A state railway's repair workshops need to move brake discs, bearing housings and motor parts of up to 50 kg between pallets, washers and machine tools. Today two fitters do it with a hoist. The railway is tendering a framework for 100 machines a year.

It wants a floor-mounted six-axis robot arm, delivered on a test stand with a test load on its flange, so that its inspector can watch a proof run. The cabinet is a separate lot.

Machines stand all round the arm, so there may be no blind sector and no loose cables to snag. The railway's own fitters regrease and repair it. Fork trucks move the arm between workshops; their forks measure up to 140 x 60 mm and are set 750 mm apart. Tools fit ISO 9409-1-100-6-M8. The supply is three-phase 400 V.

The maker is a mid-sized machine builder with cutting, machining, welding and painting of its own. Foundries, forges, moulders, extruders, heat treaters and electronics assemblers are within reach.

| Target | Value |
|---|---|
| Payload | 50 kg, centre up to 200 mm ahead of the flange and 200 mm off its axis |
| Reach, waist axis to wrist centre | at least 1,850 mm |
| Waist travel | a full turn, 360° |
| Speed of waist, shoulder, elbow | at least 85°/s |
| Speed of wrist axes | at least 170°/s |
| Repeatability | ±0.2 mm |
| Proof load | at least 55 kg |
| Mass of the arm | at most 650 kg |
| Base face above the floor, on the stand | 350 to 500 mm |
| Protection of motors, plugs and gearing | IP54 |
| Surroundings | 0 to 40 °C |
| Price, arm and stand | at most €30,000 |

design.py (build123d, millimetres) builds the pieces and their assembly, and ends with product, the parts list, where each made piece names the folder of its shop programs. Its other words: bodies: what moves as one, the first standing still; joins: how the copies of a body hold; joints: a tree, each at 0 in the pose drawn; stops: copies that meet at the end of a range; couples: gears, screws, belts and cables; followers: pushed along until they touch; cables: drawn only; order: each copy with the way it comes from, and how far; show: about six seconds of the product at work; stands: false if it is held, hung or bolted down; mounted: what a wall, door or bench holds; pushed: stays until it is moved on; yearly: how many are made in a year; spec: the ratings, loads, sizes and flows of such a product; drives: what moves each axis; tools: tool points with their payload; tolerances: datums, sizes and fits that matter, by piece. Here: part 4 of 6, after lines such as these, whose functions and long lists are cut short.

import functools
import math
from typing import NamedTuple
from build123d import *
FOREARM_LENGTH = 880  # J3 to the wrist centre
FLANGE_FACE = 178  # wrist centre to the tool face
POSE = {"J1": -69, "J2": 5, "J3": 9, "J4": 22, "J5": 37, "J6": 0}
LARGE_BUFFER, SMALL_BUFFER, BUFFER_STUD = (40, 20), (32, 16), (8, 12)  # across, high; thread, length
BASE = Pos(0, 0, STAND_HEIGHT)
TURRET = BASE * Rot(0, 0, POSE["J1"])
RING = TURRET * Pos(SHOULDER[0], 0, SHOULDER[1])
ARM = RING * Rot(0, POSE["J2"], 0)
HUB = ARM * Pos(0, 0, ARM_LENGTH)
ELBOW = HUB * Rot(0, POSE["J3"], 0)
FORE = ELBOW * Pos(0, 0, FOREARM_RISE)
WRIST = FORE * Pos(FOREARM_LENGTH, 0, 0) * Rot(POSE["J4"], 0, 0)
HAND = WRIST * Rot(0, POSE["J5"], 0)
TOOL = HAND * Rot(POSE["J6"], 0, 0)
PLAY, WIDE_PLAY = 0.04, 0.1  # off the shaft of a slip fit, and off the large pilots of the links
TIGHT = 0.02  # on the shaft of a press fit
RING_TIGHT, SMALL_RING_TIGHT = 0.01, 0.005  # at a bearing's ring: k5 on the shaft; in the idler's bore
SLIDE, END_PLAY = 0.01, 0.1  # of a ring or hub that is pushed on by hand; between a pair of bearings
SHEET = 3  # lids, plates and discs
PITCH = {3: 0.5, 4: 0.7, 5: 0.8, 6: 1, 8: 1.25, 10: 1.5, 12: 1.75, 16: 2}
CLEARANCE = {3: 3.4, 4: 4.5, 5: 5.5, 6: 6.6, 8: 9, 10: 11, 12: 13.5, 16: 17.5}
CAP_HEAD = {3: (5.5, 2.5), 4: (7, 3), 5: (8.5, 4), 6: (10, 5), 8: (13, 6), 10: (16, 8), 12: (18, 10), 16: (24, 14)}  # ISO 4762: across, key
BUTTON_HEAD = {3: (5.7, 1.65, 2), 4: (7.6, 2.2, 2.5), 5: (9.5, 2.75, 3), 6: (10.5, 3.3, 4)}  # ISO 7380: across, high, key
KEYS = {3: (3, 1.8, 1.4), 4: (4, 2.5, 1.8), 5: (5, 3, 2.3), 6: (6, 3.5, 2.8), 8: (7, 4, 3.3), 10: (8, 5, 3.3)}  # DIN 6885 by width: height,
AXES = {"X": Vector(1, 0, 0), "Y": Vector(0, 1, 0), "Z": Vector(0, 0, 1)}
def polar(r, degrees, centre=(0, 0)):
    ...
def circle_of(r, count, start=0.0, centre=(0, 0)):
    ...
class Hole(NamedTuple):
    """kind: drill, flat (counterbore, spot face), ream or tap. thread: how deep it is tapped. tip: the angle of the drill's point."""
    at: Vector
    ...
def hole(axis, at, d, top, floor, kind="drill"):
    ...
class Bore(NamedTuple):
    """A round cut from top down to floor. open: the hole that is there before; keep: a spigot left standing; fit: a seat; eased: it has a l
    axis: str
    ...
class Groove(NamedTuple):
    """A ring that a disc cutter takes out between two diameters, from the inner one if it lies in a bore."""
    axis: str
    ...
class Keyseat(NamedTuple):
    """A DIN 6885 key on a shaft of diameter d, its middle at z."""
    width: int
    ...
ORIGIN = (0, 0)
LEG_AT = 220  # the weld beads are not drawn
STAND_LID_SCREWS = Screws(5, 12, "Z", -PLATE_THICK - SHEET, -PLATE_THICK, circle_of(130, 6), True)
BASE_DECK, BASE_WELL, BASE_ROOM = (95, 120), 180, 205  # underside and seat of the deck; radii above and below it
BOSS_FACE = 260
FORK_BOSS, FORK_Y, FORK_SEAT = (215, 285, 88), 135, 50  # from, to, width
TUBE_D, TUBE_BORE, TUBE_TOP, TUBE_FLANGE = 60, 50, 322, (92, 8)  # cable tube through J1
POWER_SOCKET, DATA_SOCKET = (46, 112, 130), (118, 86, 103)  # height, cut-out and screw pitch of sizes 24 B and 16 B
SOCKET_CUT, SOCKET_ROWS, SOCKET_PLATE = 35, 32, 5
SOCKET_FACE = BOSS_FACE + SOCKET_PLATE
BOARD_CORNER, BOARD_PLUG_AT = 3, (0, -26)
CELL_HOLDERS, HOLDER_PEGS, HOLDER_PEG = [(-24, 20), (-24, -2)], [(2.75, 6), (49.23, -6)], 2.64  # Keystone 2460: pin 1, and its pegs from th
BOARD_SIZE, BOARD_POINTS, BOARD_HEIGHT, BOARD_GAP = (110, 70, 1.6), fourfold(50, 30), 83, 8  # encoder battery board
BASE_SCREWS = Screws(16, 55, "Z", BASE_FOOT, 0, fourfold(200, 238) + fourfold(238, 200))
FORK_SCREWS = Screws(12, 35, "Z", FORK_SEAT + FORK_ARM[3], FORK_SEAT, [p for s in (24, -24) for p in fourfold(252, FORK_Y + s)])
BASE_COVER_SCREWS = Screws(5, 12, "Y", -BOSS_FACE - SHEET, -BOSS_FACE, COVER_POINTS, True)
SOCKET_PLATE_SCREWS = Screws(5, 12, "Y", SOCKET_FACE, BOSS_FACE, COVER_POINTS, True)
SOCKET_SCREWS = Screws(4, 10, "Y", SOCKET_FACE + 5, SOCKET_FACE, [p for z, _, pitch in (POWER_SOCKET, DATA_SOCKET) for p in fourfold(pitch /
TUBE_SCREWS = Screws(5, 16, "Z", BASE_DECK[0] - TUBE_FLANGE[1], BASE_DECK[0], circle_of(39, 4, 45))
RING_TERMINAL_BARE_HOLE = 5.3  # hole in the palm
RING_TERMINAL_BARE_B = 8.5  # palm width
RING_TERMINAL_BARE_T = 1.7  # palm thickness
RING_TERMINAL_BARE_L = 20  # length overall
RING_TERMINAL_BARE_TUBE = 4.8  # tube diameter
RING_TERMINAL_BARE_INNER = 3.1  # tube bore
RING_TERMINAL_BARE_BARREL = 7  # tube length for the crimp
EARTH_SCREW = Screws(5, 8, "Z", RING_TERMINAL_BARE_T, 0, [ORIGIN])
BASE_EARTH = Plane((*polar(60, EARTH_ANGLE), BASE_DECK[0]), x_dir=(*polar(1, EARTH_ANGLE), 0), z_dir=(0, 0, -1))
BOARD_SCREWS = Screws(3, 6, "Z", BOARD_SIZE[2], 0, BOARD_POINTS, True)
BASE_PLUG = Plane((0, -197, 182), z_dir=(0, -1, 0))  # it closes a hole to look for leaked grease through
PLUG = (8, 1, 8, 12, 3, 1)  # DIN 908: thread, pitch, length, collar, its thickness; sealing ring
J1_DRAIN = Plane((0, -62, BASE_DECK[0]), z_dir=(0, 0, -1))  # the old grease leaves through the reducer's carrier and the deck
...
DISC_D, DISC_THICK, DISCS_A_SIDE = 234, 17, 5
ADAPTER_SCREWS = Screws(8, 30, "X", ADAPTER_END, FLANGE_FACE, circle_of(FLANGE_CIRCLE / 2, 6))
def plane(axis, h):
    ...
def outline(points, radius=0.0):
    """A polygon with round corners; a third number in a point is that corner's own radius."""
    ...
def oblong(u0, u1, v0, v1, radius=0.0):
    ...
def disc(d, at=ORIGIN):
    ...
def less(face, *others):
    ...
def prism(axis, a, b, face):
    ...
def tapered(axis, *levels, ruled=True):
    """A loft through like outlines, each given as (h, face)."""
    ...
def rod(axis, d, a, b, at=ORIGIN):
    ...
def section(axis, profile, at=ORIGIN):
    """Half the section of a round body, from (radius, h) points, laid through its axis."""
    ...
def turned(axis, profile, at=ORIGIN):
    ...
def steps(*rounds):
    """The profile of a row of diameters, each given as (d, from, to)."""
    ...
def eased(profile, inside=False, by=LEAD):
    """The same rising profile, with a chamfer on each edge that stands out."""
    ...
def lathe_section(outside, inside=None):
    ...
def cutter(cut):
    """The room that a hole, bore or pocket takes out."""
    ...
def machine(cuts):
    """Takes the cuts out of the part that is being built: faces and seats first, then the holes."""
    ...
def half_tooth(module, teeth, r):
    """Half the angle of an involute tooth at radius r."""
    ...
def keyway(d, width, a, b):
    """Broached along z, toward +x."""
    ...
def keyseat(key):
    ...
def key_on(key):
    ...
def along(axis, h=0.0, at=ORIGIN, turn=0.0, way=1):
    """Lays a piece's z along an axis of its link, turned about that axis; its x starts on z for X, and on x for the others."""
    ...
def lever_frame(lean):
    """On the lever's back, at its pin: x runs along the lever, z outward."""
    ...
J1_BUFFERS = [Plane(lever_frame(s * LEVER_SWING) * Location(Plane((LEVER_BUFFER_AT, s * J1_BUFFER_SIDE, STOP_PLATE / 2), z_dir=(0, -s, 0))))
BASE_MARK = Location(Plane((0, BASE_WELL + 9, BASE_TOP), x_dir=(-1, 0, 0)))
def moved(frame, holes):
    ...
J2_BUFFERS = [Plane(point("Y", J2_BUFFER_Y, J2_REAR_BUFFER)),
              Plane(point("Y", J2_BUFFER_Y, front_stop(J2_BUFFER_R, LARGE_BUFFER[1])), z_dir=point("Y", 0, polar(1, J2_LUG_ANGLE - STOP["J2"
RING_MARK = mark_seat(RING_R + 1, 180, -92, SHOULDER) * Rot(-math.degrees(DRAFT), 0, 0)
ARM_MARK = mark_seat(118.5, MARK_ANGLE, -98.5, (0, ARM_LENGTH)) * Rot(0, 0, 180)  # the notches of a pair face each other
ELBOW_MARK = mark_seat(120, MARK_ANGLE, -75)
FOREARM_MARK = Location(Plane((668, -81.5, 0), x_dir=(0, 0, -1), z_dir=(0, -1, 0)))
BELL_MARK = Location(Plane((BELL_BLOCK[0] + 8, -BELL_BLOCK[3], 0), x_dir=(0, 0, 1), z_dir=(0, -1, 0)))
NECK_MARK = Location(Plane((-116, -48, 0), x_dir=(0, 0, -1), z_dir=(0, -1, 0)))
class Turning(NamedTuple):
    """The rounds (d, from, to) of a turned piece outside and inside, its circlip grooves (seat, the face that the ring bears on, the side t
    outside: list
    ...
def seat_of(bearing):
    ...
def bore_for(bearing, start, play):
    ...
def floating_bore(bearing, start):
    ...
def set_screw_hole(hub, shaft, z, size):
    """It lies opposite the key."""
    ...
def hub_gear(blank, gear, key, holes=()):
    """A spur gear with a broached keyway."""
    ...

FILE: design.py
ROLL_WHEEL_BLANK = Turning([(ROLL_WHEEL.tip, ROLL_WHEEL.start, ROLL_WHEEL.end), (66, ROLL_WHEEL.end, ROLL_BEARING - 4), (59, ROLL_BEARING - 4, ROLL_BEARING)], [(seat_of("6910") - TIGHT, ROLL_WHEEL.start, ROLL_BEARING)])
BEND_WHEEL_BLANK = Turning([(BEND_WHEEL.tip, BEND_WHEEL.start, BEND_WHEEL.end), (BEND_TUBE[0], BEND_WHEEL.end, BEND_BEARING)], [(seat_of("6806") - TIGHT, BEND_WHEEL.start, BEND_BEARING)])


def make_roll_wheel():
    return hub_gear(ROLL_WHEEL_BLANK, ROLL_WHEEL, ROLL_KEYS[0].width)


def make_bend_wheel():
    return hub_gear(BEND_WHEEL_BLANK, BEND_WHEEL, BEND_KEYS[0].width)


CROSS_SHOULDERS = CROSS_BEARINGS[0], CROSS_BEARINGS[1] + BEARINGS["6901"][2]
CROSS_SPAN = CROSS_BEARINGS[0] + BEARINGS["6901"][2], CROSS_BEARINGS[1]

CHEEK_GEAR_BLANK = Turning([(16, CROSS_SHOULDERS[1], CHEEK_GEAR.start - 3), (22, CHEEK_GEAR.start - 3, CHEEK_GEAR.start), (CHEEK_GEAR.tip, CHEEK_GEAR.start, CHEEK_GEAR.end)],
                           [(CROSS_KEYS[1].d, CROSS_SHOULDERS[1], GEAR_RECESS[1]), (*GEAR_RECESS, CHEEK_GEAR.end)])
IDLER_SEATS = [bore_for("618/8", z, -SMALL_RING_TIGHT) for z in IDLER_BEARINGS]
IDLER_BLANK = Turning([(IDLER_GEAR.tip, IDLER_GEAR.start, IDLER_GEAR.end)], [IDLER_SEATS[0], (IDLER_RIB, IDLER_SEATS[0][2], IDLER_SEATS[1][1]), IDLER_SEATS[1]])


def make_cheek_gear():
    return hub_gear(CHEEK_GEAR_BLANK, CHEEK_GEAR, CROSS_KEYS[1].width)


def make_idler_gear():
    return hub_gear(IDLER_BLANK, IDLER_GEAR, 0)


def shaft(blank, keys=(), cuts=()):
    with BuildPart() as piece:
        revolve(blank.section(), Axis.Z)
        machine([*blank.slots(), *(keyseat(key) for key in keys), *cuts])
    return piece.part


ROLL_SHOULDER, BEND_SHOULDER = ROLL_BEARING + BEARINGS["6910"][2], BEND_BEARING + BEARINGS["6806"][2]
MITRE_BEARING = FOREARM_LENGTH - BIG_MITRE[3] - BEARINGS["3206"][2]
INNER_BEARING, INNER_SHOULDER = BEND_TUBE_ENDS[1] - BEARINGS["6801"][2], BEND_TUBE_ENDS[0] + BEARINGS["6801"][2]
INNER_BEARINGS = INNER_BEARING, BEND_TUBE_ENDS[0]
INNER_CIRCLIP = BEND_TUBE_ENDS[0] - CIRCLIPS[INNER_KEYS[0].d][2]
ROLL_TUBE_BLANK = Turning(
    [(seat_of("6910"), ROLL_TUBE_ENDS[0], ROLL_SHOULDER), (SEALS["roll"][0], ROLL_SHOULDER, SEAL_TRACKS[0]), (ROLL_TUBE[0], *SEAL_TRACKS), (SEALS["J4"][0], SEAL_TRACKS[1], J4_BACK - 2),
     (ROLL_KEYS[1].d - PLAY, J4_BACK - 2, ROLL_TUBE_ENDS[1])],
    [floating_bore("6806", BEND_BEARING), (ROLL_TUBE[1], BEND_SHOULDER + FLOAT[1], ROLL_TUBE_ENDS[1])], [(BEARINGS["6910"][0], ROLL_WHEEL.start, -1)])
BEND_TUBE_BLANK = Turning(
    [(seat_of("6806"), BEND_TUBE_ENDS[0], BEND_SHOULDER), (BEND_TUBE[0], BEND_SHOULDER, MITRE_BEARING), (seat_of("3206"), MITRE_BEARING, BEND_TUBE_ENDS[1])],
    [floating_bore("6801", BEND_TUBE_ENDS[0]), (BEND_TUBE[1], INNER_SHOULDER + FLOAT[1], INNER_BEARING), bore_for("6801", INNER_BEARING, PLAY)], [(BEARINGS["6806"][0], BEND_WHEEL.start, -1)])
INNER_SHAFT_BLANK = Turning([(seat_of("6801"), INNER_SHAFT_ENDS[0], INNER_SHOULDER), (INNER_SHAFT - PLAY, INNER_SHOULDER, INNER_BEARING), (seat_of("6801"), INNER_BEARING, BEND_TUBE_ENDS[1]),
                             (INNER_KEYS[1].d + TIGHT, BEND_TUBE_ENDS[1], INNER_SHAFT_ENDS[1])], grooves=[(INNER_KEYS[0].d, BEND_TUBE_ENDS[0], -1)])
BUSH_END = INNER_BUSH_AT + INNER_BUSH[1]
BUSH_RINGS = INNER_BUSH_AT + BUSH_GROOVE[1], BUSH_END - BUSH_GROOVE[1]
SNAP_RINGS = INNER_BUSH_AT - BUSH_PLAY - SNAP_RING[1], BUSH_END + BUSH_PLAY  # where their grooves start
BUSH_BLANK = Turning([(INNER_BUSH[0], INNER_BUSH_AT, BUSH_END)], [(INNER_SHAFT, INNER_BUSH_AT, BUSH_END)],
                     glands=[Groove("Z", ORIGIN, BUSH_O_RING[0], INNER_BUSH[0] + 1, z - BUSH_GROOVE[0] / 2, z + BUSH_GROOVE[0] / 2, False) for z in BUSH_RINGS])
CROSS_SHAFT_BLANK = Turning([(CROSS_KEYS[0].d + TIGHT, CROSS_ENDS[0], CROSS_SHOULDERS[0]), (seat_of("6901"), CROSS_SHOULDERS[0], CROSS_SPAN[0]), (CROSS_COLLAR, *CROSS_SPAN),
                             (seat_of("6901"), CROSS_SPAN[1], CROSS_SHOULDERS[1]), (CROSS_KEYS[1].d - SLIDE, CROSS_SHOULDERS[1], CROSS_ENDS[1])])
IDLER_CIRCLIP = IDLER_GEAR.end + END_PLAY
IDLER_PIN_BLANK = Turning([(BEARINGS["618/8"][0] + TIGHT, CHEEK_INNER + 1, CHEEK_FLOOR), (10.5, CHEEK_FLOOR, IDLER_GEAR.start), (BEARINGS["618/8"][0] - SLIDE, IDLER_GEAR.start, IDLER_PIN_END)],
                          glands=[Groove("Z", ORIGIN, IDLER_SNAP_RING[0], BEARINGS["618/8"][0] + 1, IDLER_CIRCLIP + IDLER_SNAP_RING[1], IDLER_CIRCLIP, False)])


def make_roll_tube():
    return shaft(ROLL_TUBE_BLANK, ROLL_KEYS)


def make_bend_tube():
    return shaft(BEND_TUBE_BLANK, BEND_KEYS)


def snap_ring_grooves():
    return [Groove("Z", ORIGIN, SNAP_RING[0], INNER_SHAFT + 1, z, z + SNAP_RING[1], False) for z in SNAP_RINGS]


def make_inner_shaft():
    return shaft(INNER_SHAFT_BLANK, INNER_KEYS, snap_ring_grooves())


def make_inner_shaft_bush():
    return shaft(BUSH_BLANK)


def make_cross_shaft():
    return shaft(CROSS_SHAFT_BLANK, CROSS_KEYS, GEAR_SCREW.taps())


def make_idler_pin():
    return shaft(IDLER_PIN_BLANK)


CROSS_BORE = BEARINGS["6901"][1] + SLIDE
CROSS_SEATS = [(CROSS_BORE, CROSS_SHOULDERS[0], CROSS_SPAN[0]), (20, CROSS_SPAN[0], CROSS_SPAN[1] - END_PLAY), (CROSS_BORE, CROSS_SPAN[1] - END_PLAY, CROSS_SHOULDERS[1])]
CHEEK_CIRCLIP = SUPPORT_BEARING + BEARINGS["6810"][2]
CARRIER_BLANK = Turning([(34, CROSS_SHOULDERS[0], NOSE_FAR - 5), (NOSE_BORE - PLAY, NOSE_FAR - 5, NOSE_FAR), (2 * NOSE_R, NOSE_FAR, CARRIER_FLANGE),
                         (SEALS["cheek"][0], CARRIER_FLANGE, SUPPORT_BEARING), (seat_of("6810"), SUPPORT_BEARING, CARRIER_END)],
                        [*CROSS_SEATS, (28, CROSS_SHOULDERS[1], CARRIER_END)], [(BEARINGS["6810"][0], CHEEK_CIRCLIP, 1)])
SLEEVE_BLANK = Turning([(SLEEVE[0] + 2 * TIGHT, CROSS_SHOULDERS[0], SLEEVE[2]), (*SLEEVE[1:], CROSS_SHOULDERS[1])], CROSS_SEATS)
SPACER_FEED = FOREARM_LENGTH + NECK_PLUG.origin.X  # its neck and holes let the grease through
SPACER_BLANK = Turning([(BEARINGS["3206"][1] - 0.2, J4_OUTPUT, SPACER_FEED - 8), (59, SPACER_FEED - 8, MITRE_BEARING)], [(54, J4_OUTPUT, MITRE_BEARING)])


def bearing_carrier_cuts():
    return CARRIER_SCREWS._replace(axis="Z").sunk(CARRIER_FLANGE)


def make_bearing_carrier():
    with BuildPart() as carrier:
        revolve(CARRIER_BLANK.section(), Axis.Z)
        machine([*CARRIER_BLANK.slots(), *bearing_carrier_cuts()])
    return carrier.part


def make_bearing_sleeve():
    return shaft(SLEEVE_BLANK)


def bearing_spacer_cuts():
    return [Hole(Vector(*polar(30, angle), SPACER_FEED), -Vector(*polar(1, angle), 0), 7, 5) for angle in range(0, 360, 90)]


def make_bearing_spacer():  # it is faced to fit, and is drawn to size
    with BuildPart() as spacer:
        revolve(SPACER_BLANK.section(), Axis.Z)
        machine(bearing_spacer_cuts())
    return spacer.part


FLANGE_BLANK = Turning([(FLANGE_PILOT - PLAY, J6_OUTPUT - 4, J6_OUTPUT), (FLANGE_D, J6_OUTPUT, FLANGE_FACE)], [(20, J6_OUTPUT - 4, FLANGE_FACE - 8), (FLANGE_RECESS, FLANGE_FACE - 8, FLANGE_FACE)])
FLANGE_PIN_AT = (FLANGE_CIRCLE / 2, 0)


def on_flange(screws):
    """The same screws in the coordinates of a piece whose z is the tool's x."""
    return screws._replace(axis="Z", points=[(z, -y) for y, z in screws.points])


def tool_flange_cuts():  # ISO 9409-1-100-6-M8
    return [*on_flange(J6_OUTPUT_SCREWS).sunk(FLANGE_FACE), *on_flange(ADAPTER_SCREWS).taps(), hole("Z", FLANGE_PIN_AT, FLANGE_PIN, FLANGE_FACE, FLANGE_FACE - 12, "ream"),
            hole("X", (0, J6_OUTPUT + WITNESS[2]), WITNESS[0], -FLANGE_D / 2, WITNESS[1] - FLANGE_D / 2),
            *moved(along("X").inverse(), [hole("X", FLANGE_DOWEL_AT, CARRIER_DOWEL[0] + PILOT_SLIP, FLANGE_FACE, J6_OUTPUT - 1, "ream"), *J6_OUTLET.holes()])]


def make_tool_flange():
    with BuildPart() as flange:
        revolve(FLANGE_BLANK.section(), Axis.Z)
        machine(tool_flange_cuts())
    return flange.part


# ================================================================ test load
ADAPTER_BLANK = Turning([(FLANGE_RECESS - PLAY, FLANGE_FACE - 6, FLANGE_FACE), (ADAPTER_D, FLANGE_FACE, ADAPTER_END)])


def load_adapter_cuts():
    return [*on_flange(ADAPTER_SCREWS).clear(), hole("Z", FLANGE_PIN_AT, FLANGE_PIN + 0.2, ADAPTER_END, FLANGE_FACE)]


def make_load_adapter():
    with BuildPart() as adapter:
        revolve(ADAPTER_BLANK.section(), Axis.Z)
        machine(load_adapter_cuts())
    return adapter.part


def make_load_plate():
    with BuildPart() as plate:
        extrude(less(outline(LOAD_PLATE), disc(LOAD_BAR + 1, LOAD_AT)), LOAD_PLATE_THICK, dir=(0, 0, 1))
    return plate.part


def make_load_spacer():
    across, wall = LOAD_SPACER
    with BuildPart() as spacer:
        extrude(less(disc(across), disc(across - 2 * wall)), LOAD_GAP / 2, both=True)
    return spacer.part


def make_load_disc():
    with BuildPart() as weight:
        revolve(Turning([(DISC_D, 0, DISC_THICK)], [(LOAD_BAR + 1, 0, DISC_THICK)]).section(), Axis.Z)
    return weight.part


# ================================================================ board
def make_battery_board():
    with BuildPart() as board:
        with BuildSketch():
            RectangleRounded(*BOARD_SIZE[:2], BOARD_CORNER)
            with Locations(BOARD_POINTS):
                Circle(1.6, mode=Mode.SUBTRACT)
            with Locations(CELL_HOLDERS), Locations(HOLDER_PEGS):
                Circle(HOLDER_PEG / 2, mode=Mode.SUBTRACT)
        extrude(amount=BOARD_SIZE[2])
    return board.part


# ================================================================ bought units
def stack(axis, rounds, grow=0.0):
    """A row of rounds as one solid; grown, it is the room that they turn in."""
    with BuildPart() as row:
        add([rod(axis, d + 2 * grow, a - grow, b + grow) for d, a, b in rounds])
    return row.part


def key_block(key):
    with BuildPart() as block:
        with BuildSketch(key_on(key)):
            SlotOverall(key.length, key.width - 0.02)
        extrude(amount=KEYS[key.width][0])
    return block.part


def servo_ends(servo):
    """Where the stator, the brake and the encoder end."""
    return [-round(share * servo.length) for share in (0.58, 0.82, 1)]


def servo_rotor_rounds(servo):
    stator, brake, encoder = servo_ends(servo)
    return [(0.4 * servo.flange, encoder + 12, encoder + 14), (9, encoder + 14, brake + 8), (servo.shaft, brake + 8, stator - 14), (0.6 * servo.flange, stator - 14, stator - 8),
            (servo.shaft, stator - 8, stator + 10), (0.5 * servo.flange, stator + 10, -servo.plate - 8), (servo.shaft - TIGHT, -servo.plate - 8, servo.reach)]


def servo_sockets(servo):
    """Where the power plug and the encoder plug screw on; z points out of each socket."""
    side, way = servo.socket + 3, Vector(servo.exit)
    if servo is J3_SERVO:
        return [Plane((SOCKET_TOWER[0], s * SOCKET_TOWER[1], SOCKET_TOWER[3] - servo.length), z_dir=way) for s in (-1, 1)]
    out = servo.flange / 2 + side / 2 + 2
    spots = [(y, -0.3 * servo.length) for y in (10, -10)] if way.Z else [(0, -share * servo.length) for share in (0.25, 0.45)]
    return [Plane(Vector(out, y, z) + way * (side / 2), z_dir=way) for y, z in spots]


PLUG_THREAD, PLUG_LENGTH = 9, {23: 36, 12: 28}


def make_servo_stator(servo):
    side = servo.socket + 3
    with BuildPart() as stator:
        with BuildSketch():
            Rectangle(servo.flange, servo.flange)
            Circle(0.575 * servo.circle, mode=Mode.INTERSECT)
            with Locations(circle_of(servo.circle / 2, 4, 45)):
                Circle(CLEARANCE[servo.screw] / 2, mode=Mode.SUBTRACT)
        extrude(amount=-servo.plate)
        add(turned("Z", lathe_section(eased(steps((servo.pilot - PLAY, -1, 3))))))
        with BuildSketch(Plane.XY.offset(-servo.plate)):
            RegularPolygon(servo.flange / 2 - 0.5, 8, major_radius=False, rotation=22.5)
        extrude(amount=servo_ends(servo)[0] + servo.plate)
        for socket in servo_sockets(servo) * (servo is not J3_SERVO):
            middle = socket.origin - socket.z_dir * (side / 2)
            add(prism("X", servo.flange / 2 - 2, middle.X + side / 2, oblong(middle.Y - side / 2, middle.Y + side / 2, middle.Z - side / 2, middle.Z + side / 2)))
            add(Location(socket) * rod("Z", servo.socket, 0, PLUG_THREAD))
        add(stack("Z", servo_rotor_rounds(servo), UNIT_GAP), mode=Mode.SUBTRACT)
    return stator.part


def make_servo_brake(servo):
    start, end, _ = servo_ends(servo)
    with BuildPart() as brake:
        with BuildSketch(Plane.XY.offset(start)):
            RegularPolygon(servo.flange / 2 - 1.5, 8, major_radius=False, rotation=22.5)
        extrude(amount=end - start)
        add(stack("Z", servo_rotor_rounds(servo), UNIT_GAP), mode=Mode.SUBTRACT)
    return brake.part


def make_servo_encoder(servo):
    _, start, end = servo_ends(servo)
    with BuildPart() as encoder:
        revolve(section("Z", [(0, start), (0.32 * servo.flange, start), (0.31 * servo.flange, end, 4), (0, end)]), Axis.Z)
        if servo is J3_SERVO:  # its sockets stand out behind the drum, where a hand gets at the plugs
            (height, half, *ends), side = SOCKET_TOWER, servo.socket / 2 + 1.5
            add(prism("Z", end + ends[0], end + ends[1], oblong(0, height + side, -half - side, half + side, side)))
            add([Location(socket) * rod("Z", servo.socket, 0, PLUG_THREAD) for socket in servo_sockets(servo)])
        add(stack("Z", servo_rotor_rounds(servo), UNIT_GAP), mode=Mode.SUBTRACT)
    return encoder.part


def make_servo_rotor(servo):
    """It comes with its key."""
    with BuildPart() as rotor:
        add(stack("Z", servo_rotor_rounds(servo)))
        add(key_block(Keyseat(servo.key, servo.reach - 14, servo.shaft, servo.reach / 2 + 4)))
    return rotor.part


def make_motor_plug(size):
    length = PLUG_LENGTH[size]
    with BuildPart() as plug:
        revolve(section("Z", [(size / 2, 0), (size / 2 + 2, 0), (size / 2 + 2, 14), (size / 2 + 1, 15), (size / 2 + 1, length - 8), (size / 2 - 2, length), (0, length), (0, PLUG_THREAD + 1), (size / 2, PLUG_THREAD + 1)]), Axis.Z)
    return plug.part


def make_reducer_case(reducer, holes, flats=None):
    axis, (d, h), (depth, width) = reducer.axis, reducer.ring, O_RING_GROOVE
    with BuildPart() as case:
        revolve(section(axis, lathe_section(eased(steps(*reducer.case)))), Axis((0, 0, 0), AXES[axis]))
        add(stack(axis, reducer.carrier + reducer.input, UNIT_GAP), mode=Mode.SUBTRACT)
        if flats:
            add(prism(axis, reducer.case[0][1], reducer.case[-1][2], oblong(-flats / 2, flats / 2, -flats / 2, flats / 2)), mode=Mode.INTERSECT)
        machine([Groove(axis, ORIGIN, d - 2 * depth, d + 1, h - width / 2, h + width / 2), *holes])
    return case.part


def make_reducer_carrier(reducer, cuts):
    with BuildPart() as carrier:
        add(stack(reducer.axis, reducer.carrier))
        add(stack(reducer.axis, reducer.input, UNIT_GAP), mode=Mode.SUBTRACT)
        machine(cuts)
    return carrier.part


def make_reducer_input(reducer, cuts=(), socket=None, key=None):
    """socket: the keyed bore (d, key, from, to) that a shaft goes into. key: the key that it has a seat for."""
    with BuildPart() as gear:
        add(stack(reducer.axis, reducer.input))
        machine(cuts)
        if socket:
            add([rod(reducer.axis, socket[0], *socket[2:]), along(reducer.axis) * keyway(*socket)], mode=Mode.SUBTRACT)
        if key:
            add(along(reducer.axis) * cutter(keyseat(key)), mode=Mode.SUBTRACT)
    return gear.part


def mitre_tap(mitre, bore, screw):
    return set_screw_hole(mitre[4], bore, screw[2], screw[0])


def make_mitre_gear(mitre, bore, key, screw):
    """Straight teeth on a cone of 45 degrees whose apex is the origin; the hub lies toward -z, the first tooth on +x."""
    module, teeth, face, shoulder, hub = mitre
    back = shoulder - SHIM
    slope, r = math.sqrt(0.5), module * teeth / 2
    toe = 1 - face * slope / r
    heel = lambda rise: (r + rise * module * slope, rise * module * slope - r)
    flank = []
    for rise in (-1.25, -0.8, -0.4, 0, 0.5, 1.1):
        half = math.pi / teeth - 0.9 * half_tooth(module, teeth / slope, r / slope + rise * module) / slope  # the teeth are drawn a tenth thin
        flank.append((heel(rise)[0] / -heel(rise)[1], math.degrees(half)))
    gap = [polar(ray, 180 / teeth + side * half) for side in (1, -1) for ray, half in flank[::side]]
    space = tapered("Z", *((-h, outline([(x * h, y * h) for x, y in gap])) for h in (0.8 * toe * r, 1.2 * r)))
    front, tip = [toe * v for v in heel(-1.6)], [toe * v for v in heel(1)]
    with BuildPart() as gear:
        revolve(section("Z", [(bore / 2, -back), (hub / 2 - 1, -back), (hub / 2, 1 - back), (hub / 2, heel(-2)[1]), heel(-2), heel(1), tip, front, (bore / 2, front[1])]), Axis.Z)
        add([Rot(0, 0, 360 * k / teeth) * space for k in range(teeth)], mode=Mode.SUBTRACT)
        add(keyway(bore, key, -back, 0), mode=Mode.SUBTRACT)
        machine([mitre_tap(mitre, bore, screw)])
    return gear.part


def coupling_tongue(play=0.0):
    (across, _, _), (width, height) = COUPLING, COUPLING_TONGUE
    return prism("Z", COUPLING_HUB, COUPLING_HUB + height + play, oblong(-width / 2, width / 2, -across, across))


def make_coupling_hub(bore, key):
    """Its tongue lies toward +z, and its slit opposite the key."""
    across, end = COUPLING[0], COUPLING_HUB + COUPLING_TONGUE[1]
    with BuildPart() as hub:
        extrude(disc(across), COUPLING_HUB, dir=(0, 0, 1))
        add(coupling_tongue() & rod("Z", across, 0, end))
        add([rod("Z", bore, 0, end), keyway(bore, key, 0, end), prism("Z", 0, end, oblong(-across, 0, -COUPLING_SLIT / 2, COUPLING_SLIT / 2))], mode=Mode.SUBTRACT)
        machine([*COUPLING_SCREW._replace(joint=COUPLING_SLIT / 2).sunk(across / 2), *COUPLING_SCREW.taps()])
    return hub.part


def make_coupling_disc():
    across, start, end = COUPLING
    with BuildPart() as middle:
        add(rod("Z", across, COUPLING_HUB, end - start - COUPLING_HUB - COUPLING_GAP))
        add(rod("Z", COUPLING_DISC_BORE, 0, end - start), mode=Mode.SUBTRACT)
        add([at * coupling_tongue(COUPLING_GAP) for at in (Pos(), Pos(0, 0, end - start) * Rot(180, 0, 90))], mode=Mode.SUBTRACT)
    return middle.part


# ================================================================ standard parts
def make_bearing_ring(name, outer):
    """The outer ring is drawn with its seals, which stand back from its faces, and with each row of balls as one ring in the inner ring's track."""
    bore, outside, width = BEARINGS[name]
    track, rows = bore + 0.32 * (outside - bore), (0.28, 0.72) if name == "3206" else (0.5,)
    with BuildPart() as ring:
        with BuildSketch():
            Circle((outside if outer else track) / 2)
            Circle((track + 0.04 * (outside - bore) if outer else bore) / 2, mode=Mode.SUBTRACT)
        extrude(amount=width)
        if outer:
            chamfer(ring.edges().filter_by(GeomType.CIRCLE).group_by(SortBy.RADIUS)[-1], 0.3)
            add([rod("Z", bore + 0.7 * (outside - bore), z - 0.2, z + 0.2) for z in (0, width)], mode=Mode.SUBTRACT)
        with Locations([(0, 0, share * width) for share in rows]):
            Torus((bore + outside) / 4, 0.14 * (outside - bore) + PLAY * (not outer), mode=Mode.ADD if outer else Mode.SUBTRACT)
    return ring.part


def make_shaft_seal(name):
    bore, outside, w = SEALS[name]
    r, h = bore / 2, (outside - bore) / 2
    ring = [(0.93, 0), (1, 0.1), (1, 0.9), (0.93, 1), (0.76, 1), (0.72, 0.95), (0.72, 0.28)]
    lip = [(0.3, 0.28), (0.25, 0.42), (0.3, 0.56), (0.3, 0.76), (0.36, 0.8), (0.36, 0.88), (0.3, 0.95), (0.23, 0.95), (0, 0.72), (0.205, 0.28), (0.22, 0)]
    with BuildPart() as seal:
        revolve(section("Z", [(r + a * h, b * w) for a, b in ring] + [(r + a * w, b * w) for a, b in lip]), Axis.Z)
    return seal.part


def make_gap_seal():
    r, (high, body, fitted) = J4_BODY / 2, V_RING
    with BuildPart() as seal:
        revolve(section("Z", [(r - 0.2, 0), (r + high - 2, 0), (r + high, body - 1), (r + 2, body - 1), (r + high + 1, fitted - 1.2), (r + high, fitted + 0.1), (r - 0.2, body)]), Axis.Z)
    return seal.part


def make_seal_cap():
    (across, width), wall = SEAL_CAP, 1.5
    with BuildPart() as cap:
        revolve(section("Z", lathe_section(eased(steps((across, 0, width))))), Axis.Z)
        add(rod("Z", across - 2 * wall, 0, width - wall), mode=Mode.SUBTRACT)
    return cap.part


def make_plain_ring(bore, outside, length):
    with BuildPart() as ring:
        extrude(less(disc(outside), disc(bore)), length, dir=(0, 0, 1))
    return ring.part


def o_ring_bore(reducer):
    return round(reducer.ring[0] - 2 * O_RING_GROOVE[0], 1)


def make_o_ring(bore, cord=O_RING):
    with BuildPart() as ring:
        Torus((bore + cord) / 2, cord / 2)
    return ring.part


def make_snap_ring(sizes):
    groove, _, thick, high = sizes
    with BuildPart() as ring:
        with BuildSketch():
            Circle(groove / 2 + high)
            Circle(groove / 2, mode=Mode.SUBTRACT)
            Rectangle(high, groove, align=(Align.CENTER, Align.MAX), mode=Mode.SUBTRACT)
        extrude(amount=thick)
    return ring.part


def make_circlip(seat):
    groove, _, thick, lug = CIRCLIPS[seat]
    r, out = groove / 2, 1 if groove < seat else -1
    with BuildPart() as clip:
        with BuildSketch():
            add(disc(groove + out * 1.2 * lug, (0, out * 0.15 * lug)).cut(disc(groove)) if out > 0 else disc(groove).cut(disc(groove - 1.2 * lug, (0, -0.15 * lug))))
            add((disc(2 * max(r, r + out * lug)).cut(disc(2 * min(r, r + out * lug)))) & oblong(-1.3 * lug, 1.3 * lug, -seat, 0))
            Rectangle(0.9 * lug, seat, align=(Align.CENTER, Align.MAX), mode=Mode.SUBTRACT)
            with Locations([(side * 0.87 * lug, -math.sqrt((r + out * lug / 2) ** 2 - (0.87 * lug) ** 2)) for side in (1, -1)]):
                Circle(0.19 * lug, mode=Mode.SUBTRACT)
        extrude(amount=thick)
    return clip.part


def make_shim(bore):
    with BuildPart() as shim:
        extrude(less(disc(SHIMS[bore]), disc(bore + 0.1)), SHIM, dir=(0, 0, 1))
    return shim.part


def make_key(key):
    with BuildPart() as piece:
        with BuildSketch():
            SlotOverall(key.length, key.width)
        extrude(amount=KEYS[key.width][0])
    return piece.part


def hex_socket(across, top, depth):
    with BuildSketch(Plane.XY.offset(top)) as socket:
        RegularPolygon(across / 2, 6, major_radius=False)
    return Solid.extrude(socket.sketch.face(), (0, 0, -depth))


@functools.cache
def make_screw(size, length, button):
    r, tip = size / 2, min(0.12 * size, 0.6)
    across, high, key = BUTTON_HEAD[size] if button else (CAP_HEAD[size][0], size, CAP_HEAD[size][1])
    crown = [(across / 2, 0.15 * high), (0.45 * across, 0.45 * high), (0.34 * across, 0.8 * high), (0.2 * across, high)] if button else [(across / 2, 0.9 * high), (across / 2 - 0.1 * size, high)]
    with BuildPart() as screw:
        revolve(section("Z", [(0, -length), (r - tip, -length), (r, tip - length), (r, 0), (across / 2, 0), *crown, (0, high)]), Axis.Z)
        add(hex_socket(key, high, 0.55 * high), mode=Mode.SUBTRACT)
    return screw.part


def make_set_screw(size, length):
    tip = min(0.12 * size, 0.6)
    with BuildPart() as screw:
        revolve(section("Z", [(0, -length), (size / 2 - tip, -length), (size / 2, tip - length), (size / 2, 0), (0, 0)]), Axis.Z)
        add(hex_socket(size / 2, 0, 0.39 * length), mode=Mode.SUBTRACT)
    return screw.part


def make_dowel(d, length):
    with BuildPart() as pin:
        revolve(section("Z", lathe_section(eased(steps((d, 0, length)), by=0.1 * d))), Axis.Z)
    return pin.part


def make_standoff():
    with BuildPart() as standoff:
        extrude(less(disc(4.2), disc(BOARD_SCREWS.size)), BOARD_GAP, dir=(0, 0, 1))
    return standoff.part


def make_grease_plug():
    size, _, length, collar, thick, _ = PLUG
    with BuildPart() as plug:
        revolve(section("Z", lathe_section(eased(steps((size, -length, 0), (collar, 0, thick))))), Axis.Z)
        add(hex_socket(size / 2, thick, size / 2), mode=Mode.SUBTRACT)
    return plug.part


def make_sealing_ring():
    with BuildPart() as ring:
        extrude(less(disc(PLUG[3]), disc(PLUG[0] + 0.2)), PLUG[5], dir=(0, 0, 1))
    return ring.part


def make_buffer(across, high):
    stud, length = BUFFER_STUD
    with BuildPart() as buffer:
        revolve(section("Z", [(0, -length), (stud / 2, -length), (stud / 2, 0), (across / 2, 0), (across / 2, high, 3), (0, high)]), Axis.Z)
    return buffer.part


def make_taper_plug():  # its taper of 1:16 is not drawn
    return make_set_screw(PLUG[0], PLUG[2])


SOCKET_BACK = 20


def make_socket(socket):
    """A bulkhead housing with its insert and a locking lever round each end; z points outward."""
    _, cut, pitch = socket
    with BuildPart() as housing:
        with BuildSketch():
            RectangleRounded(pitch + 10, SOCKET_ROWS + 11, 4)
            with GridLocations(pitch, SOCKET_ROWS, 2, 2):
                Circle(CLEARANCE[SOCKET_SCREWS.size] / 2, mode=Mode.SUBTRACT)
        extrude(amount=SOCKET_SCREWS.seat - SOCKET_SCREWS.joint)
        add(prism("Z", 0, 28, oblong(-cut / 2 - 3, cut / 2 + 3, -20.5, 20.5, 5)))
        add([Rot(0, 0, turn) * prism("Z", 16, 26, oblong(cut / 2 - 22, cut / 2 + 5, -23.5, 23.5, 4)) for turn in (0, 180)])
        add(prism("Z", 14, 28, oblong(-cut / 2, cut / 2, -17.5, 17.5, 3)), mode=Mode.SUBTRACT)
        add(prism("Z", -SOCKET_BACK, 24, oblong(-cut / 2 + 3, cut / 2 - 3, -14, 14, 2)))
    return housing.part

def make_ring_terminal_bare_lug():
    end = RING_TERMINAL_BARE_L - RING_TERMINAL_BARE_B / 2
    with BuildPart() as lug:
        with BuildSketch():
            Circle(RING_TERMINAL_BARE_B / 2)
            with Locations((RING_TERMINAL_BARE_B / 4, 0)):
                Rectangle(RING_TERMINAL_BARE_B / 2 + 0.2, RING_TERMINAL_BARE_B)
            Circle(RING_TERMINAL_BARE_HOLE / 2, mode=Mode.SUBTRACT)
        extrude(amount=RING_TERMINAL_BARE_T)
        with BuildSketch(Plane.YZ.offset(RING_TERMINAL_BARE_B / 2)):  # the flat palm opens into the tube
            with Locations((0, RING_TERMINAL_BARE_T / 2)):
                RectangleRounded(RING_TERMINAL_BARE_B, RING_TERMINAL_BARE_T, 0.2 * RING_TERMINAL_BARE_T)
        with BuildSketch(Plane.YZ.offset(end - RING_TERMINAL_BARE_BARREL)):
            with Locations((0, RING_TERMINAL_BARE_TUBE / 2)):
                RectangleRounded(RING_TERMINAL_BARE_TUBE, RING_TERMINAL_BARE_TUBE, RING_TERMINAL_BARE_TUBE / 2 - 0.02)  # as good as round
        loft()
        with BuildSketch(Plane.YZ.offset(end - RING_TERMINAL_BARE_BARREL)):
            with Locations((0, RING_TERMINAL_BARE_TUBE / 2)):
                Circle(RING_TERMINAL_BARE_TUBE / 2)
        extrude(amount=RING_TERMINAL_BARE_BARREL)
        with BuildSketch(Plane.YZ.offset(end)):
            with Locations((0, RING_TERMINAL_BARE_TUBE / 2)):
                Circle(RING_TERMINAL_BARE_INNER / 2)
        extrude(amount=-RING_TERMINAL_BARE_BARREL, mode=Mode.SUBTRACT)
        with Locations((end - RING_TERMINAL_BARE_BARREL + 1.3, 0, RING_TERMINAL_BARE_TUBE)):
            Cylinder(0.8, RING_TERMINAL_BARE_TUBE, mode=Mode.SUBTRACT)  # to see that the wire is home
    return lug.part


@functools.cache
def make_p_clip_band(size):
    screw, end, *_ = P_CLIPS[size]
    r, bend = size / 2 + P_CLIP_LINER + P_CLIP_T / 2, P_CLIP_BEND + P_CLIP_T / 2  # to the middle of the band: the loop, the upper leg's bend
    middle, upper = r + P_CLIP_T / 2, CLIP_SCREW.seat - P_CLIP_T / 2
    fall = math.asin((middle - upper - bend) / (r + bend))
    knee = (r + bend) * math.cos(fall)
    with BuildPart() as band:
        with BuildLine(Plane.XZ) as path:
            Line((end, P_CLIP_T / 2), (0, P_CLIP_T / 2))
            CenterArc((0, middle), r, -90, -270 - math.degrees(fall))
            CenterArc((knee, upper + bend), bend, 180 - math.degrees(fall), 90 + math.degrees(fall))
            Line((knee, upper), (end, upper))
        with BuildSketch(Plane((end, 0, P_CLIP_T / 2), x_dir=(0, 1, 0), z_dir=(-1, 0, 0))):
            Rectangle(P_CLIP_W, P_CLIP_T)
        sweep(path=path.line)
        add(rod("Z", P_CLIP_HOLE, -1, CLIP_SCREW.seat + 1, (screw, 0)), mode=Mode.SUBTRACT)
        fillet(band.edges().filter_by(Axis.Z).group_by(Axis.X)[-1], 0.4 * P_CLIP_W)
    return band.part


@functools.cache
def make_p_clip_liner(size):
    *_, run, arc = P_CLIPS[size]
    with BuildPart() as liner:
        with BuildSketch(Plane.YZ) as channel:  # it grips the band's edges
            add(oblong(-P_CLIP_WIDE / 2, P_CLIP_WIDE / 2, -0.8, P_CLIP_T + P_CLIP_LINER))
            add([oblong(-P_CLIP_W / 2 - 0.05, P_CLIP_W / 2 + 0.05, -0.05, P_CLIP_T + 0.05), oblong(2 - P_CLIP_W / 2, P_CLIP_W / 2 - 2, -1.1, 0.1)], mode=Mode.SUBTRACT)
        extrude(amount=run)
        revolve(channel.sketch, axis=Axis((0, 0, size / 2 + P_CLIP_LINER + P_CLIP_T), (0, 1, 0)), revolution_arc=arc)
        split(bisect_by=Plane.XY)  # the screw presses the lips flat
    return liner.part


def make_clip_post(length):
    size, stud, depth, flats = CLIP_POST
    neck = 1.5 * PITCH[size]
    with BuildPart() as post:
        with BuildSketch():
            RegularPolygon(flats / 2, 6, major_radius=False, rotation=30)
        extrude(amount=length)
        add(turned("Z", lathe_section(eased(steps((size, -stud, -neck), (size - 1.3 * PITCH[size], -neck, 0))))))
        add(rod("Z", size, length - depth, length), mode=Mode.SUBTRACT)
    return post.part


def make_load_bar():
    with BuildPart() as bar:
        revolve(section("Z", lathe_section(eased(steps((LOAD_BAR, -LOAD_BAR_LENGTH / 2, LOAD_BAR_LENGTH / 2)), by=1.5))), Axis.Z)
    return bar.part


def make_load_nut():
    across, high, slot, deep = LOAD_NUT
    with BuildPart() as nut:
        revolve(section("Z", [(LOAD_BAR / 2, 0), (across / 2 - 2, 0), (across / 2, 2), (across / 2, high - 2), (across / 2 - 2, high), (LOAD_BAR / 2, high)]), Axis.Z)
        add([Rot(0, 0, 90 * k) * prism("Z", 0, high, oblong(across / 2 - deep, across, -slot / 2, slot / 2)) for k in range(4)], mode=Mode.SUBTRACT)
    return nut.part


# ================================================================ where the pieces lie
def on(frame, axis, h):
    """Lays a flat piece on a plane of its link."""
    return frame * Location(plane(axis, h))


BOARD = BASE * Location(Plane((0, BOARD_GAP - SHEET - BOSS_FACE, BOARD_HEIGHT), x_dir=(-1, 0, 0), z_dir=(0, 1, 0)))
SOCKETS = [BASE * Location(Plane((0, SOCKET_FACE, z), x_dir=(-1, 0, 0), z_dir=(0, 1, 0))) for z, *_ in (POWER_SOCKET, DATA_SOCKET)]
EARTHS = {link: frame * Location(seat) for link, frame, seat in (("base", BASE, BASE_EARTH), ("arm", ARM, ARM_EARTH))}
FORKS = [BASE * Rot(0, 0, turn) * Pos(0, y, FORK_SEAT) for turn in (0, 180) for y in (FORK_Y, -FORK_Y)]
LEGS = [Rot(0, 0, 90 * k) * Pos(LEG_AT, LEG_AT, 0) for k in range(4)]
ROLLED = FORE * Rot(POSE["J4"], 0, 0)
SHAFTS = FORE * along("X")
MARKS = {"base": [BASE * BASE_MARK], "turret": [TURRET * RING_MARK], "arm": [ARM * ARM_MARK], "elbow": [ELBOW * ELBOW_MARK, FORE * FOREARM_MARK], "wrist": [WRIST * BELL_MARK, WRIST * NECK_MARK]}
LINKS = {"base": BASE, "turret": TURRET, "arm": ARM, "elbow": ELBOW, "wrist": WRIST, "hand": HAND}
PORTS = [(link, LINKS[link] * Location(seat)) for link, seats in (("base", [BASE_PLUG, J1_DRAIN]), ("turret", [J1_PLUG, J2_PLUG]), ("elbow", [ELBOW_PLUG]), ("wrist", [NECK_PLUG]), ("hand", [CAP_PLUG, BLOCK_PLUG])) for seat in seats]
TAPER_PORTS = [(link, frame * Location(seat)) for link, frame, seats in (
    ("arm", ARM, [J2_OUTLET.plug, J3_OUTLET.plug]), ("elbow", ELBOW, [DRUM_PLUG, BARREL_PLUG]), ("elbow", FORE, [FOREARM_PLUG]), ("wrist", WRIST, [NOSE_PLUG, J4_OUTLET.plug]),
    ("hand", HAND, CHEEK_PLUGS), ("tool", TOOL, [J6_OUTLET.plug])) for seat in seats]
BUFFERS = {name: (size, [(link, LINKS[link] * Location(seat)) for link, seat in seats]) for name, size, seats in (
    ("J1 buffer", LARGE_BUFFER, [("base", seat) for seat in J1_BUFFERS]), ("J2 buffer", LARGE_BUFFER, [("turret", seat) for seat in J2_BUFFERS]),
    ("J3 buffer", SMALL_BUFFER, [("arm", J3_REAR_BUFFER), ("elbow", J3_FRONT_BUFFER)]))}
LEVER, DOG = BASE * lever_frame(LEVER_SWING), TURRET * DOG_SIDE
POSTS = {"Deck clip post": DECK_CLIP, "Motor clip post": MOTOR_CLIP, "Lower clip post": LOWER_CLIP, "Upper clip post": UPPER_CLIP, "Base clip post": BASE_CLIP}


def post_at(clip):
    return LINKS[clip.link] * Location(clip.seat)


def clip_at(clip):
    return LINKS[clip.link] * Location(clip.under) * Pos(0, 0, clip.post)


def clips_of(size):
    return [clip for clip in CLIPS if clip.size == size]


def clip_screws(link):
    return link, [post_at(clip) * Pos(0, 0, clip.post) for clip in CLIPS if clip.link == link], CLIP_SCREW


# Every gear is turned so that a tooth meets a gap.
HALF_PITCH, BIG_HALF_PITCH = 180 / SMALL_MITRE[1], 180 / BIG_MITRE[1]
BEND_TURN = BIG_HALF_PITCH + POSE["J4"] - 9 * 2 * BIG_HALF_PITCH  # its set screw faces the plug in the nose
CROSS_TURN = HALF_PITCH - POSE["J4"] - POSE["J5"]
CROSSES = [HAND * along("Y", 0, (x, 0), CROSS_TURN) for x in (0, 2 * IDLER_X)]
IDLER = HAND * along("Y", 0, (IDLER_X, 0), -CROSS_TURN)
J6_INPUT = HAND * Rot(HALF_PITCH - CROSS_TURN, 0, 0)
BIG_MITRES = [SHAFTS * Pos(0, 0, FOREARM_LENGTH), WRIST * along("Y", turn=BEND_TURN)]
SMALL_MITRES = [BIG_MITRES[0], *(at * Rot(180, 0, 0) for at in CROSSES), HAND * along("X", 2 * IDLER_X, ORIGIN, HALF_PITCH - CROSS_TURN, -1)]
WAIST_PINION_SEAT = TURRET * along("Z", 0, J1_MOTOR_AT, -90)
PINION_SEATS = [ELBOW * along("X", 0, at, 180 / WRIST_PINION[1]) for at in (J4_MOTOR_AT, J5_MOTOR_AT)]
MOTORS = {  # servo, link, the place of its case, and the turn of its rotor in it
    "J1": (J1_SERVO, "turret", TURRET * along("Z", J1_MOTOR_SEAT, J1_MOTOR_AT, 0, -1), 90),
    "J2": (J2_SERVO, "turret", RING * along("Y", 0, ORIGIN, -90, -1), -90),
    "J3": (J3_SERVO, "elbow", ELBOW * along("Y", J3_MOTOR_SEAT, ORIGIN, -90, -1), -90),
    "J4": (WRIST_SERVO, "elbow", ELBOW * along("X", WRIST_MOTOR_SEAT, J4_MOTOR_AT, 90), 180 / WRIST_PINION[1] - 90),
    "J5": (WRIST_SERVO, "elbow", ELBOW * along("X", WRIST_MOTOR_SEAT, J5_MOTOR_AT), 180 / WRIST_PINION[1]),
    "J6": (WRIST_SERVO, "elbow", ELBOW * along("X", WRIST_MOTOR_SEAT - SPACER_LENGTH, J6_MOTOR_AT, 180), 270)}
COUPLING_HUBS = [SHAFTS * Pos(0, 0, COUPLING[1]) * Rot(0, 0, 90), SHAFTS * Pos(0, 0, COUPLING[2]) * Rot(180, 0, 0)]
WRIST_AXES = ("J4", "J5", "J6")
CASE = {axis: place for axis, (_, _, place, _) in MOTORS.items()}
ROTOR = {axis: place * Rot(0, 0, turn) for axis, (_, _, place, turn) in MOTORS.items()}
PLUGS = {axis: [place * Location(socket) for socket in servo_sockets(servo)] for axis, (servo, _, place, _) in MOTORS.items()}


def set_screw_seat(shaft_d, size, length, z):
    return Location(Plane((-shaft_d / 2 + TIGHT / 2 - length, 0, z), z_dir=(-1, 0, 0)))


FASTENINGS = {  # link, frames, screws
    "Base screw": ("base", [BASE], BASE_SCREWS), "Fork screw": ("base", [BASE], FORK_SCREWS), "Base cover screw": ("base", [BASE], BASE_COVER_SCREWS),
    "Socket plate screw": ("base", [BASE], SOCKET_PLATE_SCREWS), "Socket screw": ("base", [BASE], SOCKET_SCREWS), "Cable tube screw": ("base", [BASE], TUBE_SCREWS),
    "J1 carrier screw": ("base", [BASE], J1_CARRIER_SCREWS), "Board screw": ("base", [BOARD], BOARD_SCREWS), "Stand lid screw": ("base", [BASE], STAND_LID_SCREWS),
    "Base earth screw": ("base", [EARTHS["base"]], EARTH_SCREW), "Arm earth screw": ("arm", [EARTHS["arm"]], EARTH_SCREW),
    "Base clip screw": clip_screws("base"), "Turret clip screw": clip_screws("turret"), "Arm clip screw": clip_screws("arm"), "Elbow clip screw": clip_screws("elbow"),
    "Stop dog screw": ("turret", [DOG], DOG_SCREWS), "Base mark screw": ("base", MARKS["base"], MARK_SCREWS), "Turret mark screw": ("turret", MARKS["turret"], MARK_SCREWS),
    "J1 case screw": ("turret", [TURRET], J1_CASE_SCREWS), "Bolt cover screw": ("turret", [TURRET], BOLT_COVER_SCREWS), "Turret screw": ("turret", [TURRET], TURRET_SCREWS),
    "Centre gear screw": ("J1 input", [TURRET], CENTRE_GEAR_SCREWS), "J1 motor screw": ("turret", [TURRET], J1_MOTOR_SCREWS), "J2 case screw": ("turret", [RING], J2_CASE_SCREWS),
    "J2 motor screw": ("turret", [RING], J2_MOTOR_SCREWS), "Turret cover screw": ("turret", [TURRET], TURRET_COVER_SCREWS), "Motor cover ear screw": ("turret", [TURRET], MOTOR_COVER_EAR_SCREWS),
    "Motor cover screw": ("turret", [TURRET], MOTOR_COVER_SCREWS), "Tray screw": ("turret", [TURRET], TRAY_SCREWS), "Tray cover screw": ("turret", [TURRET], TRAY_COVER_SCREWS),
    "Tray hood screw": ("turret", [TURRET], TRAY_HOOD_SCREWS), "Tray flange screw": ("turret", [TURRET], TRAY_FLANGE_SCREWS), "Shoulder duct screw": ("turret", [TURRET], DUCT_SCREWS),
    "Shoulder lid screw": ("turret", [RING], SHOULDER_LID_SCREWS),
    "J2 output screw": ("arm", [ARM], J2_OUTPUT_SCREWS), "Shoulder disc screw": ("arm", [ARM], SHOULDER_DISC_SCREWS), "Lower plate screw": ("arm", [ARM], LOWER_PLATE_SCREWS),
    "Blanking screw": ("arm", [ARM], DISC_BLANKING_SCREW), "Upper plate screw": ("arm", [ARM], UPPER_PLATE_SCREWS), "J3 output screw": ("arm", [HUB], J3_OUTPUT_SCREWS), "Elbow disc screw": ("arm", [HUB], ELBOW_DISC_SCREWS),
    "Arm mark screw": ("arm", MARKS["arm"], MARK_SCREWS), "Elbow mark screw": ("elbow", MARKS["elbow"], MARK_SCREWS), "Wrist mark screw": ("wrist", MARKS["wrist"], MARK_SCREWS),
    "J3 case screw": ("elbow", [ELBOW], J3_CASE_SCREWS), "J3 motor screw": ("elbow", [ELBOW], J3_MOTOR_SCREWS), "Drum cap screw": ("elbow", [ELBOW], DRUM_CAP_SCREWS),
    "Wrist motor screw": ("elbow", [ELBOW], WRIST_MOTOR_SCREWS), "J6 motor screw": ("elbow", [ELBOW], J6_MOTOR_SCREWS), "Rear cover screw": ("elbow", [ELBOW], REAR_COVER_SCREWS),
    "Elbow tube screw": ("elbow", [ELBOW], ELBOW_TUBE_SCREWS), "Elbow duct screw": ("elbow", [ELBOW], ELBOW_DUCT_SCREWS), "Elbow lid screw": ("elbow", [ELBOW], ELBOW_LID_SCREWS),
    "Forearm screw": ("elbow", [FORE], FOREARM_SCREWS), "J4 case screw": ("elbow", [FORE], J4_CASE_SCREWS),
    "J4 output screw": ("wrist", [WRIST], J4_OUTPUT_SCREWS), "J5 carrier screw": ("wrist", [WRIST], J5_CARRIER_SCREWS), "Bearing carrier screw": ("wrist", [WRIST], CARRIER_SCREWS),
    "J5 case screw": ("hand", [HAND], J5_CASE_SCREWS), "Wrist cap screw": ("hand", [HAND], CAP_SCREWS), "Side cover screw": ("hand", [HAND], SIDE_COVER_SCREWS), "J6 case screw": ("hand", [HAND], J6_CASE_SCREWS),
    "Coupling screw": ("J6 rotor", COUPLING_HUBS, COUPLING_SCREW), "Rear gear screw": ("rear cross shaft", CROSSES[:1], GEAR_SCREW), "Front gear screw": ("front cross shaft", CROSSES[1:], GEAR_SCREW),
    "Flange screw": ("tool", [TOOL], J6_OUTPUT_SCREWS), "Adapter screw": ("tool", [TOOL], ADAPTER_SCREWS)}


def screws_of(name):
    """Each screw of a set: its place, and its piece."""
    _, frames, screws = FASTENINGS[name]
    return [(frame * at, make_screw(screws.size, screws.length, screws.button)) for frame in frames for at in screws.places()]


J4_OUTPUT_TAPS = J4_OUTPUT_SCREWS._replace(seat=BELL_FACE + FOREARM_LENGTH, joint=J4_OUTPUT).taps()
J1_CASE_TAPS = J1_CASE_SCREWS.taps(through=J1_FLANGE[2] - J1_FLANGE[1])
J1_CARRIER_BORES = [Bore("Z", ORIGIN, CENTRE_GEAR_PILOT, BASE_DECK[1], J1_TOP), hole("Z", tuple(J1_DRAIN.origin)[:2], PLUG[0] - PLUG[1], BASE_DECK[1], J1_TOP)]
J5_CARRIER_PIN = hole("Y", CARRIER_DOWEL_AT, CARRIER_DOWEL[0] + PILOT_SLIP, NOSE_NEAR, NOSE_NEAR - CARRIER_DOWEL[1] / 2 - 1, "ream")  # it slips over the dowel in the wrist body
J5_CASE_PIN = hole("Y", J5_CASE_DOWEL_AT, J5_CASE_DOWEL[0], *J5_FLANGE[1:], "ream")
# The grease of J5 runs from the cap between the reducer's discs to the mitre gears; that open way is drawn as one hole
J5_PASSAGE = hole("Y", (J5_GREASE_HOLE[1], 0), J5_GREASE_HOLE[0], J5_END, J5_GREASE_HOLE[2])
J5_CARRIER_BORES = [J5_CARRIER_PIN, J5_PASSAGE, *(Bore("Y", ORIGIN, *room) for room in J5_GREASE_ROOMS)]

J6_CARRIER_BORES = [Bore("X", ORIGIN, FLANGE_PILOT, J6_OUTPUT, J6_OUTPUT - 5, fit=True), J6_OUTLET.passage(J6_REDUCER),
                    Bore("X", ORIGIN, SEAL_CAP[0], J6_OUTPUT - 5, SEAL_CAP_AT, fit=True), Bore("X", ORIGIN, SEAL_CAP[0] - 2, SEAL_CAP_AT, J6_REDUCER.input[-1][2]),
                    hole("X", FLANGE_DOWEL_AT, CARRIER_DOWEL[0], J6_OUTPUT, J6_OUTPUT - CARRIER_DOWEL[1] / 2 - 1, "ream")]
J6_WITNESS = hole("Z", (J6_OUTPUT - WITNESS[2], 0), WITNESS[0], -J6_BODY / 2, WITNESS[1] - J6_BODY / 2)

# ================================================================ harness
# Each cable is a loose lay of fine-stranded ETFE robot wires in a braided screen and sleeve, with no jacket, greased between the clips: the wires slide on each other, and the bundle
# rolls through its bends as it twists. Where it works, no bend is under 20 wire diameters. Each cable is drawn as one round, without its slack
# Free length between the clips, and twist either way from the middle of the range: J1 0.8 m, 225 degrees a metre; J2 0.5 m, 205; J3 0.9 m, 120.
HARNESS_BEND, LOOP_BEND, SHOULDER_BEND, ELBOW_BEND = 36, 44, 72, 52  # where it lies still; where it works, at J1, J2 and J3
POWER_D, ENCODER_D = {"J1": 10, "J2": 10, "J3": 8, "J4": 6, "J5": 6, "J6": 6}, 4.5
BUNDLE_AT, BUNDLE_R, BUNDLE_TURN = (-7, 0), 7, -87  # the cables of the upper motors in the J1 tube; where the first lies
BOND = ("arm", 0)
BUNDLE = [("J4", 1), ("J4", 0), ("J5", 1), ("J5", 0), BOND, ("J3", 1), ("J6", 1), ("J6", 0)]  # round the J3 power cable; 0 is power, 1 the encoder
TURRET_CABLES = {("J1", 0): (10, -6), ("J2", 0): (10, 6), ("J2", 1): (3, -14), ("J1", 1): (3, 14)}
IN_BASE_CLIP = {("J1", 0): (5.6, -5.8), ("J2", 0): (6.9, 4.1), ("J3", 0): (-5, 1.5), ("J4", 0): (-2.4, -5), ("J5", 0): (-1.1, 7.3), ("J6", 0): (-8.4, -5.6), BOND: (-5.5, 9.6),
                ("J1", 1): (3.2, 10.3), ("J2", 1): (0.3, -10.8), ("J3", 1): (-8.5, 6.6), ("J4", 1): (-4.1, -10), ("J5", 1): (1.1, -0.1), ("J6", 1): (-10.8, -0.9)}
IN_MOTOR_CLIP = {("J1", 0): (-5, 0), ("J2", 0): (5, 0), ("J2", 1): (0, 7.75), ("J1", 1): (0, -7.75)}


class Corner(NamedTuple):
    body: str
    at: Vector
    radius: float = HARNESS_BEND


def corners(body, frame, *points, radius=HARNESS_BEND):
    return [Corner(body, (frame * Pos(*p)).position, radius) for p in points]


def bends(way):
    for before, here, after in zip(way, way[1:], way[2:]):
        u, v = (here.at - before.at).normalized(), (after.at - here.at).normalized()
        yield here, u, v, (v - u * u.dot(v)).normalized(), math.acos(u.dot(v))


def beside(way, offset):
    """The same way for a cable that lies off the middle of its bundle."""
    shifted = [way[0]._replace(at=way[0].at + offset)]
    for here, u, v, inward, angle in bends(way):
        lead = offset.dot(inward)
        shifted.append(here._replace(at=here.at + offset - u * (lead * math.tan(angle / 2)), radius=here.radius - lead))
        offset = offset.rotate(Axis((0, 0, 0), u.cross(v)), math.degrees(angle))
    return [*shifted, way[-1]._replace(at=way[-1].at + offset)]


def numbers(vector):
    return [round(v, 6) for v in vector]


def cable(d, finish, way):
    """Straights between round bends."""
    through = [(way[0].body, way[0].at, (way[1].at - way[0].at).normalized())]
    for here, u, v, _, angle in bends(way):
        reach = here.radius * math.tan(angle / 2)
        middle = here.at + (v - u).normalized() * (here.radius / math.cos(angle / 2) - here.radius)
        through += [(here.body, here.at - u * reach, u), (here.body, middle, (u + v).normalized()), (here.body, here.at + v * reach, v)]
    through.append((way[-1].body, way[-1].at, (way[-1].at - way[-2].at).normalized()))
    return {"d": d, "finish": finish, "through": [[body, numbers(at), numbers(heading)] for body, at, heading in through]}


def cable_d(axis, encoder):
    return ENCODER_D if encoder else POWER_D[axis]


def in_tube(axis, encoder):
    if (axis, encoder) in BUNDLE:
        return polar(BUNDLE_R, BUNDLE_TURN + 360 * BUNDLE.index((axis, encoder)) / len(BUNDLE), BUNDLE_AT)
    return TURRET_CABLES.get((axis, encoder), BUNDLE_AT)


def off_middle(axis, encoder):
    return (TURRET * Pos(*in_tube(axis, encoder), 0)).position - (TURRET * Pos(*BUNDLE_AT, 0)).position


def trunk():
    """The middle of the bundle, from the J1 tube through every clip into the motor box."""
    deck, duct, lower, upper, elbow_duct = DECK_CLIP.middle.Z, DUCT_CLIP.middle.Y, LOWER_CLIP.middle.Y, UPPER_CLIP.middle.Y, ELBOW_CLIP.middle.Y
    x, z = ELBOW_TUBE_AT
    return [*corners("turret", TURRET, (*BUNDLE_AT, TUBE_TOP - 20), (*BUNDLE_AT, LOOP_TOP), (*DECK_RUN[0], LOOP_TOP), (*DECK_RUN[0], deck), radius=LOOP_BEND),
            *corners("turret", TURRET, (*DECK_RUN[1], deck), (-46, -224, DUCT_RUN), (-34, duct, DUCT_RUN), (110, duct, DUCT_RUN)),
            *corners("turret", RING, (0, duct, 0), radius=SHOULDER_BEND), *corners("arm", ARM, (0, lower, 0), (0, lower, 215), (0, upper, 450), radius=SHOULDER_BEND),
            *corners("arm", HUB, (0, upper, 0), radius=ELBOW_BEND), *corners("elbow", ELBOW, (0, elbow_duct, 0), radius=ELBOW_BEND),
            *corners("elbow", ELBOW, (x, elbow_duct, z), (x, -59, z), (0, -59, z))]
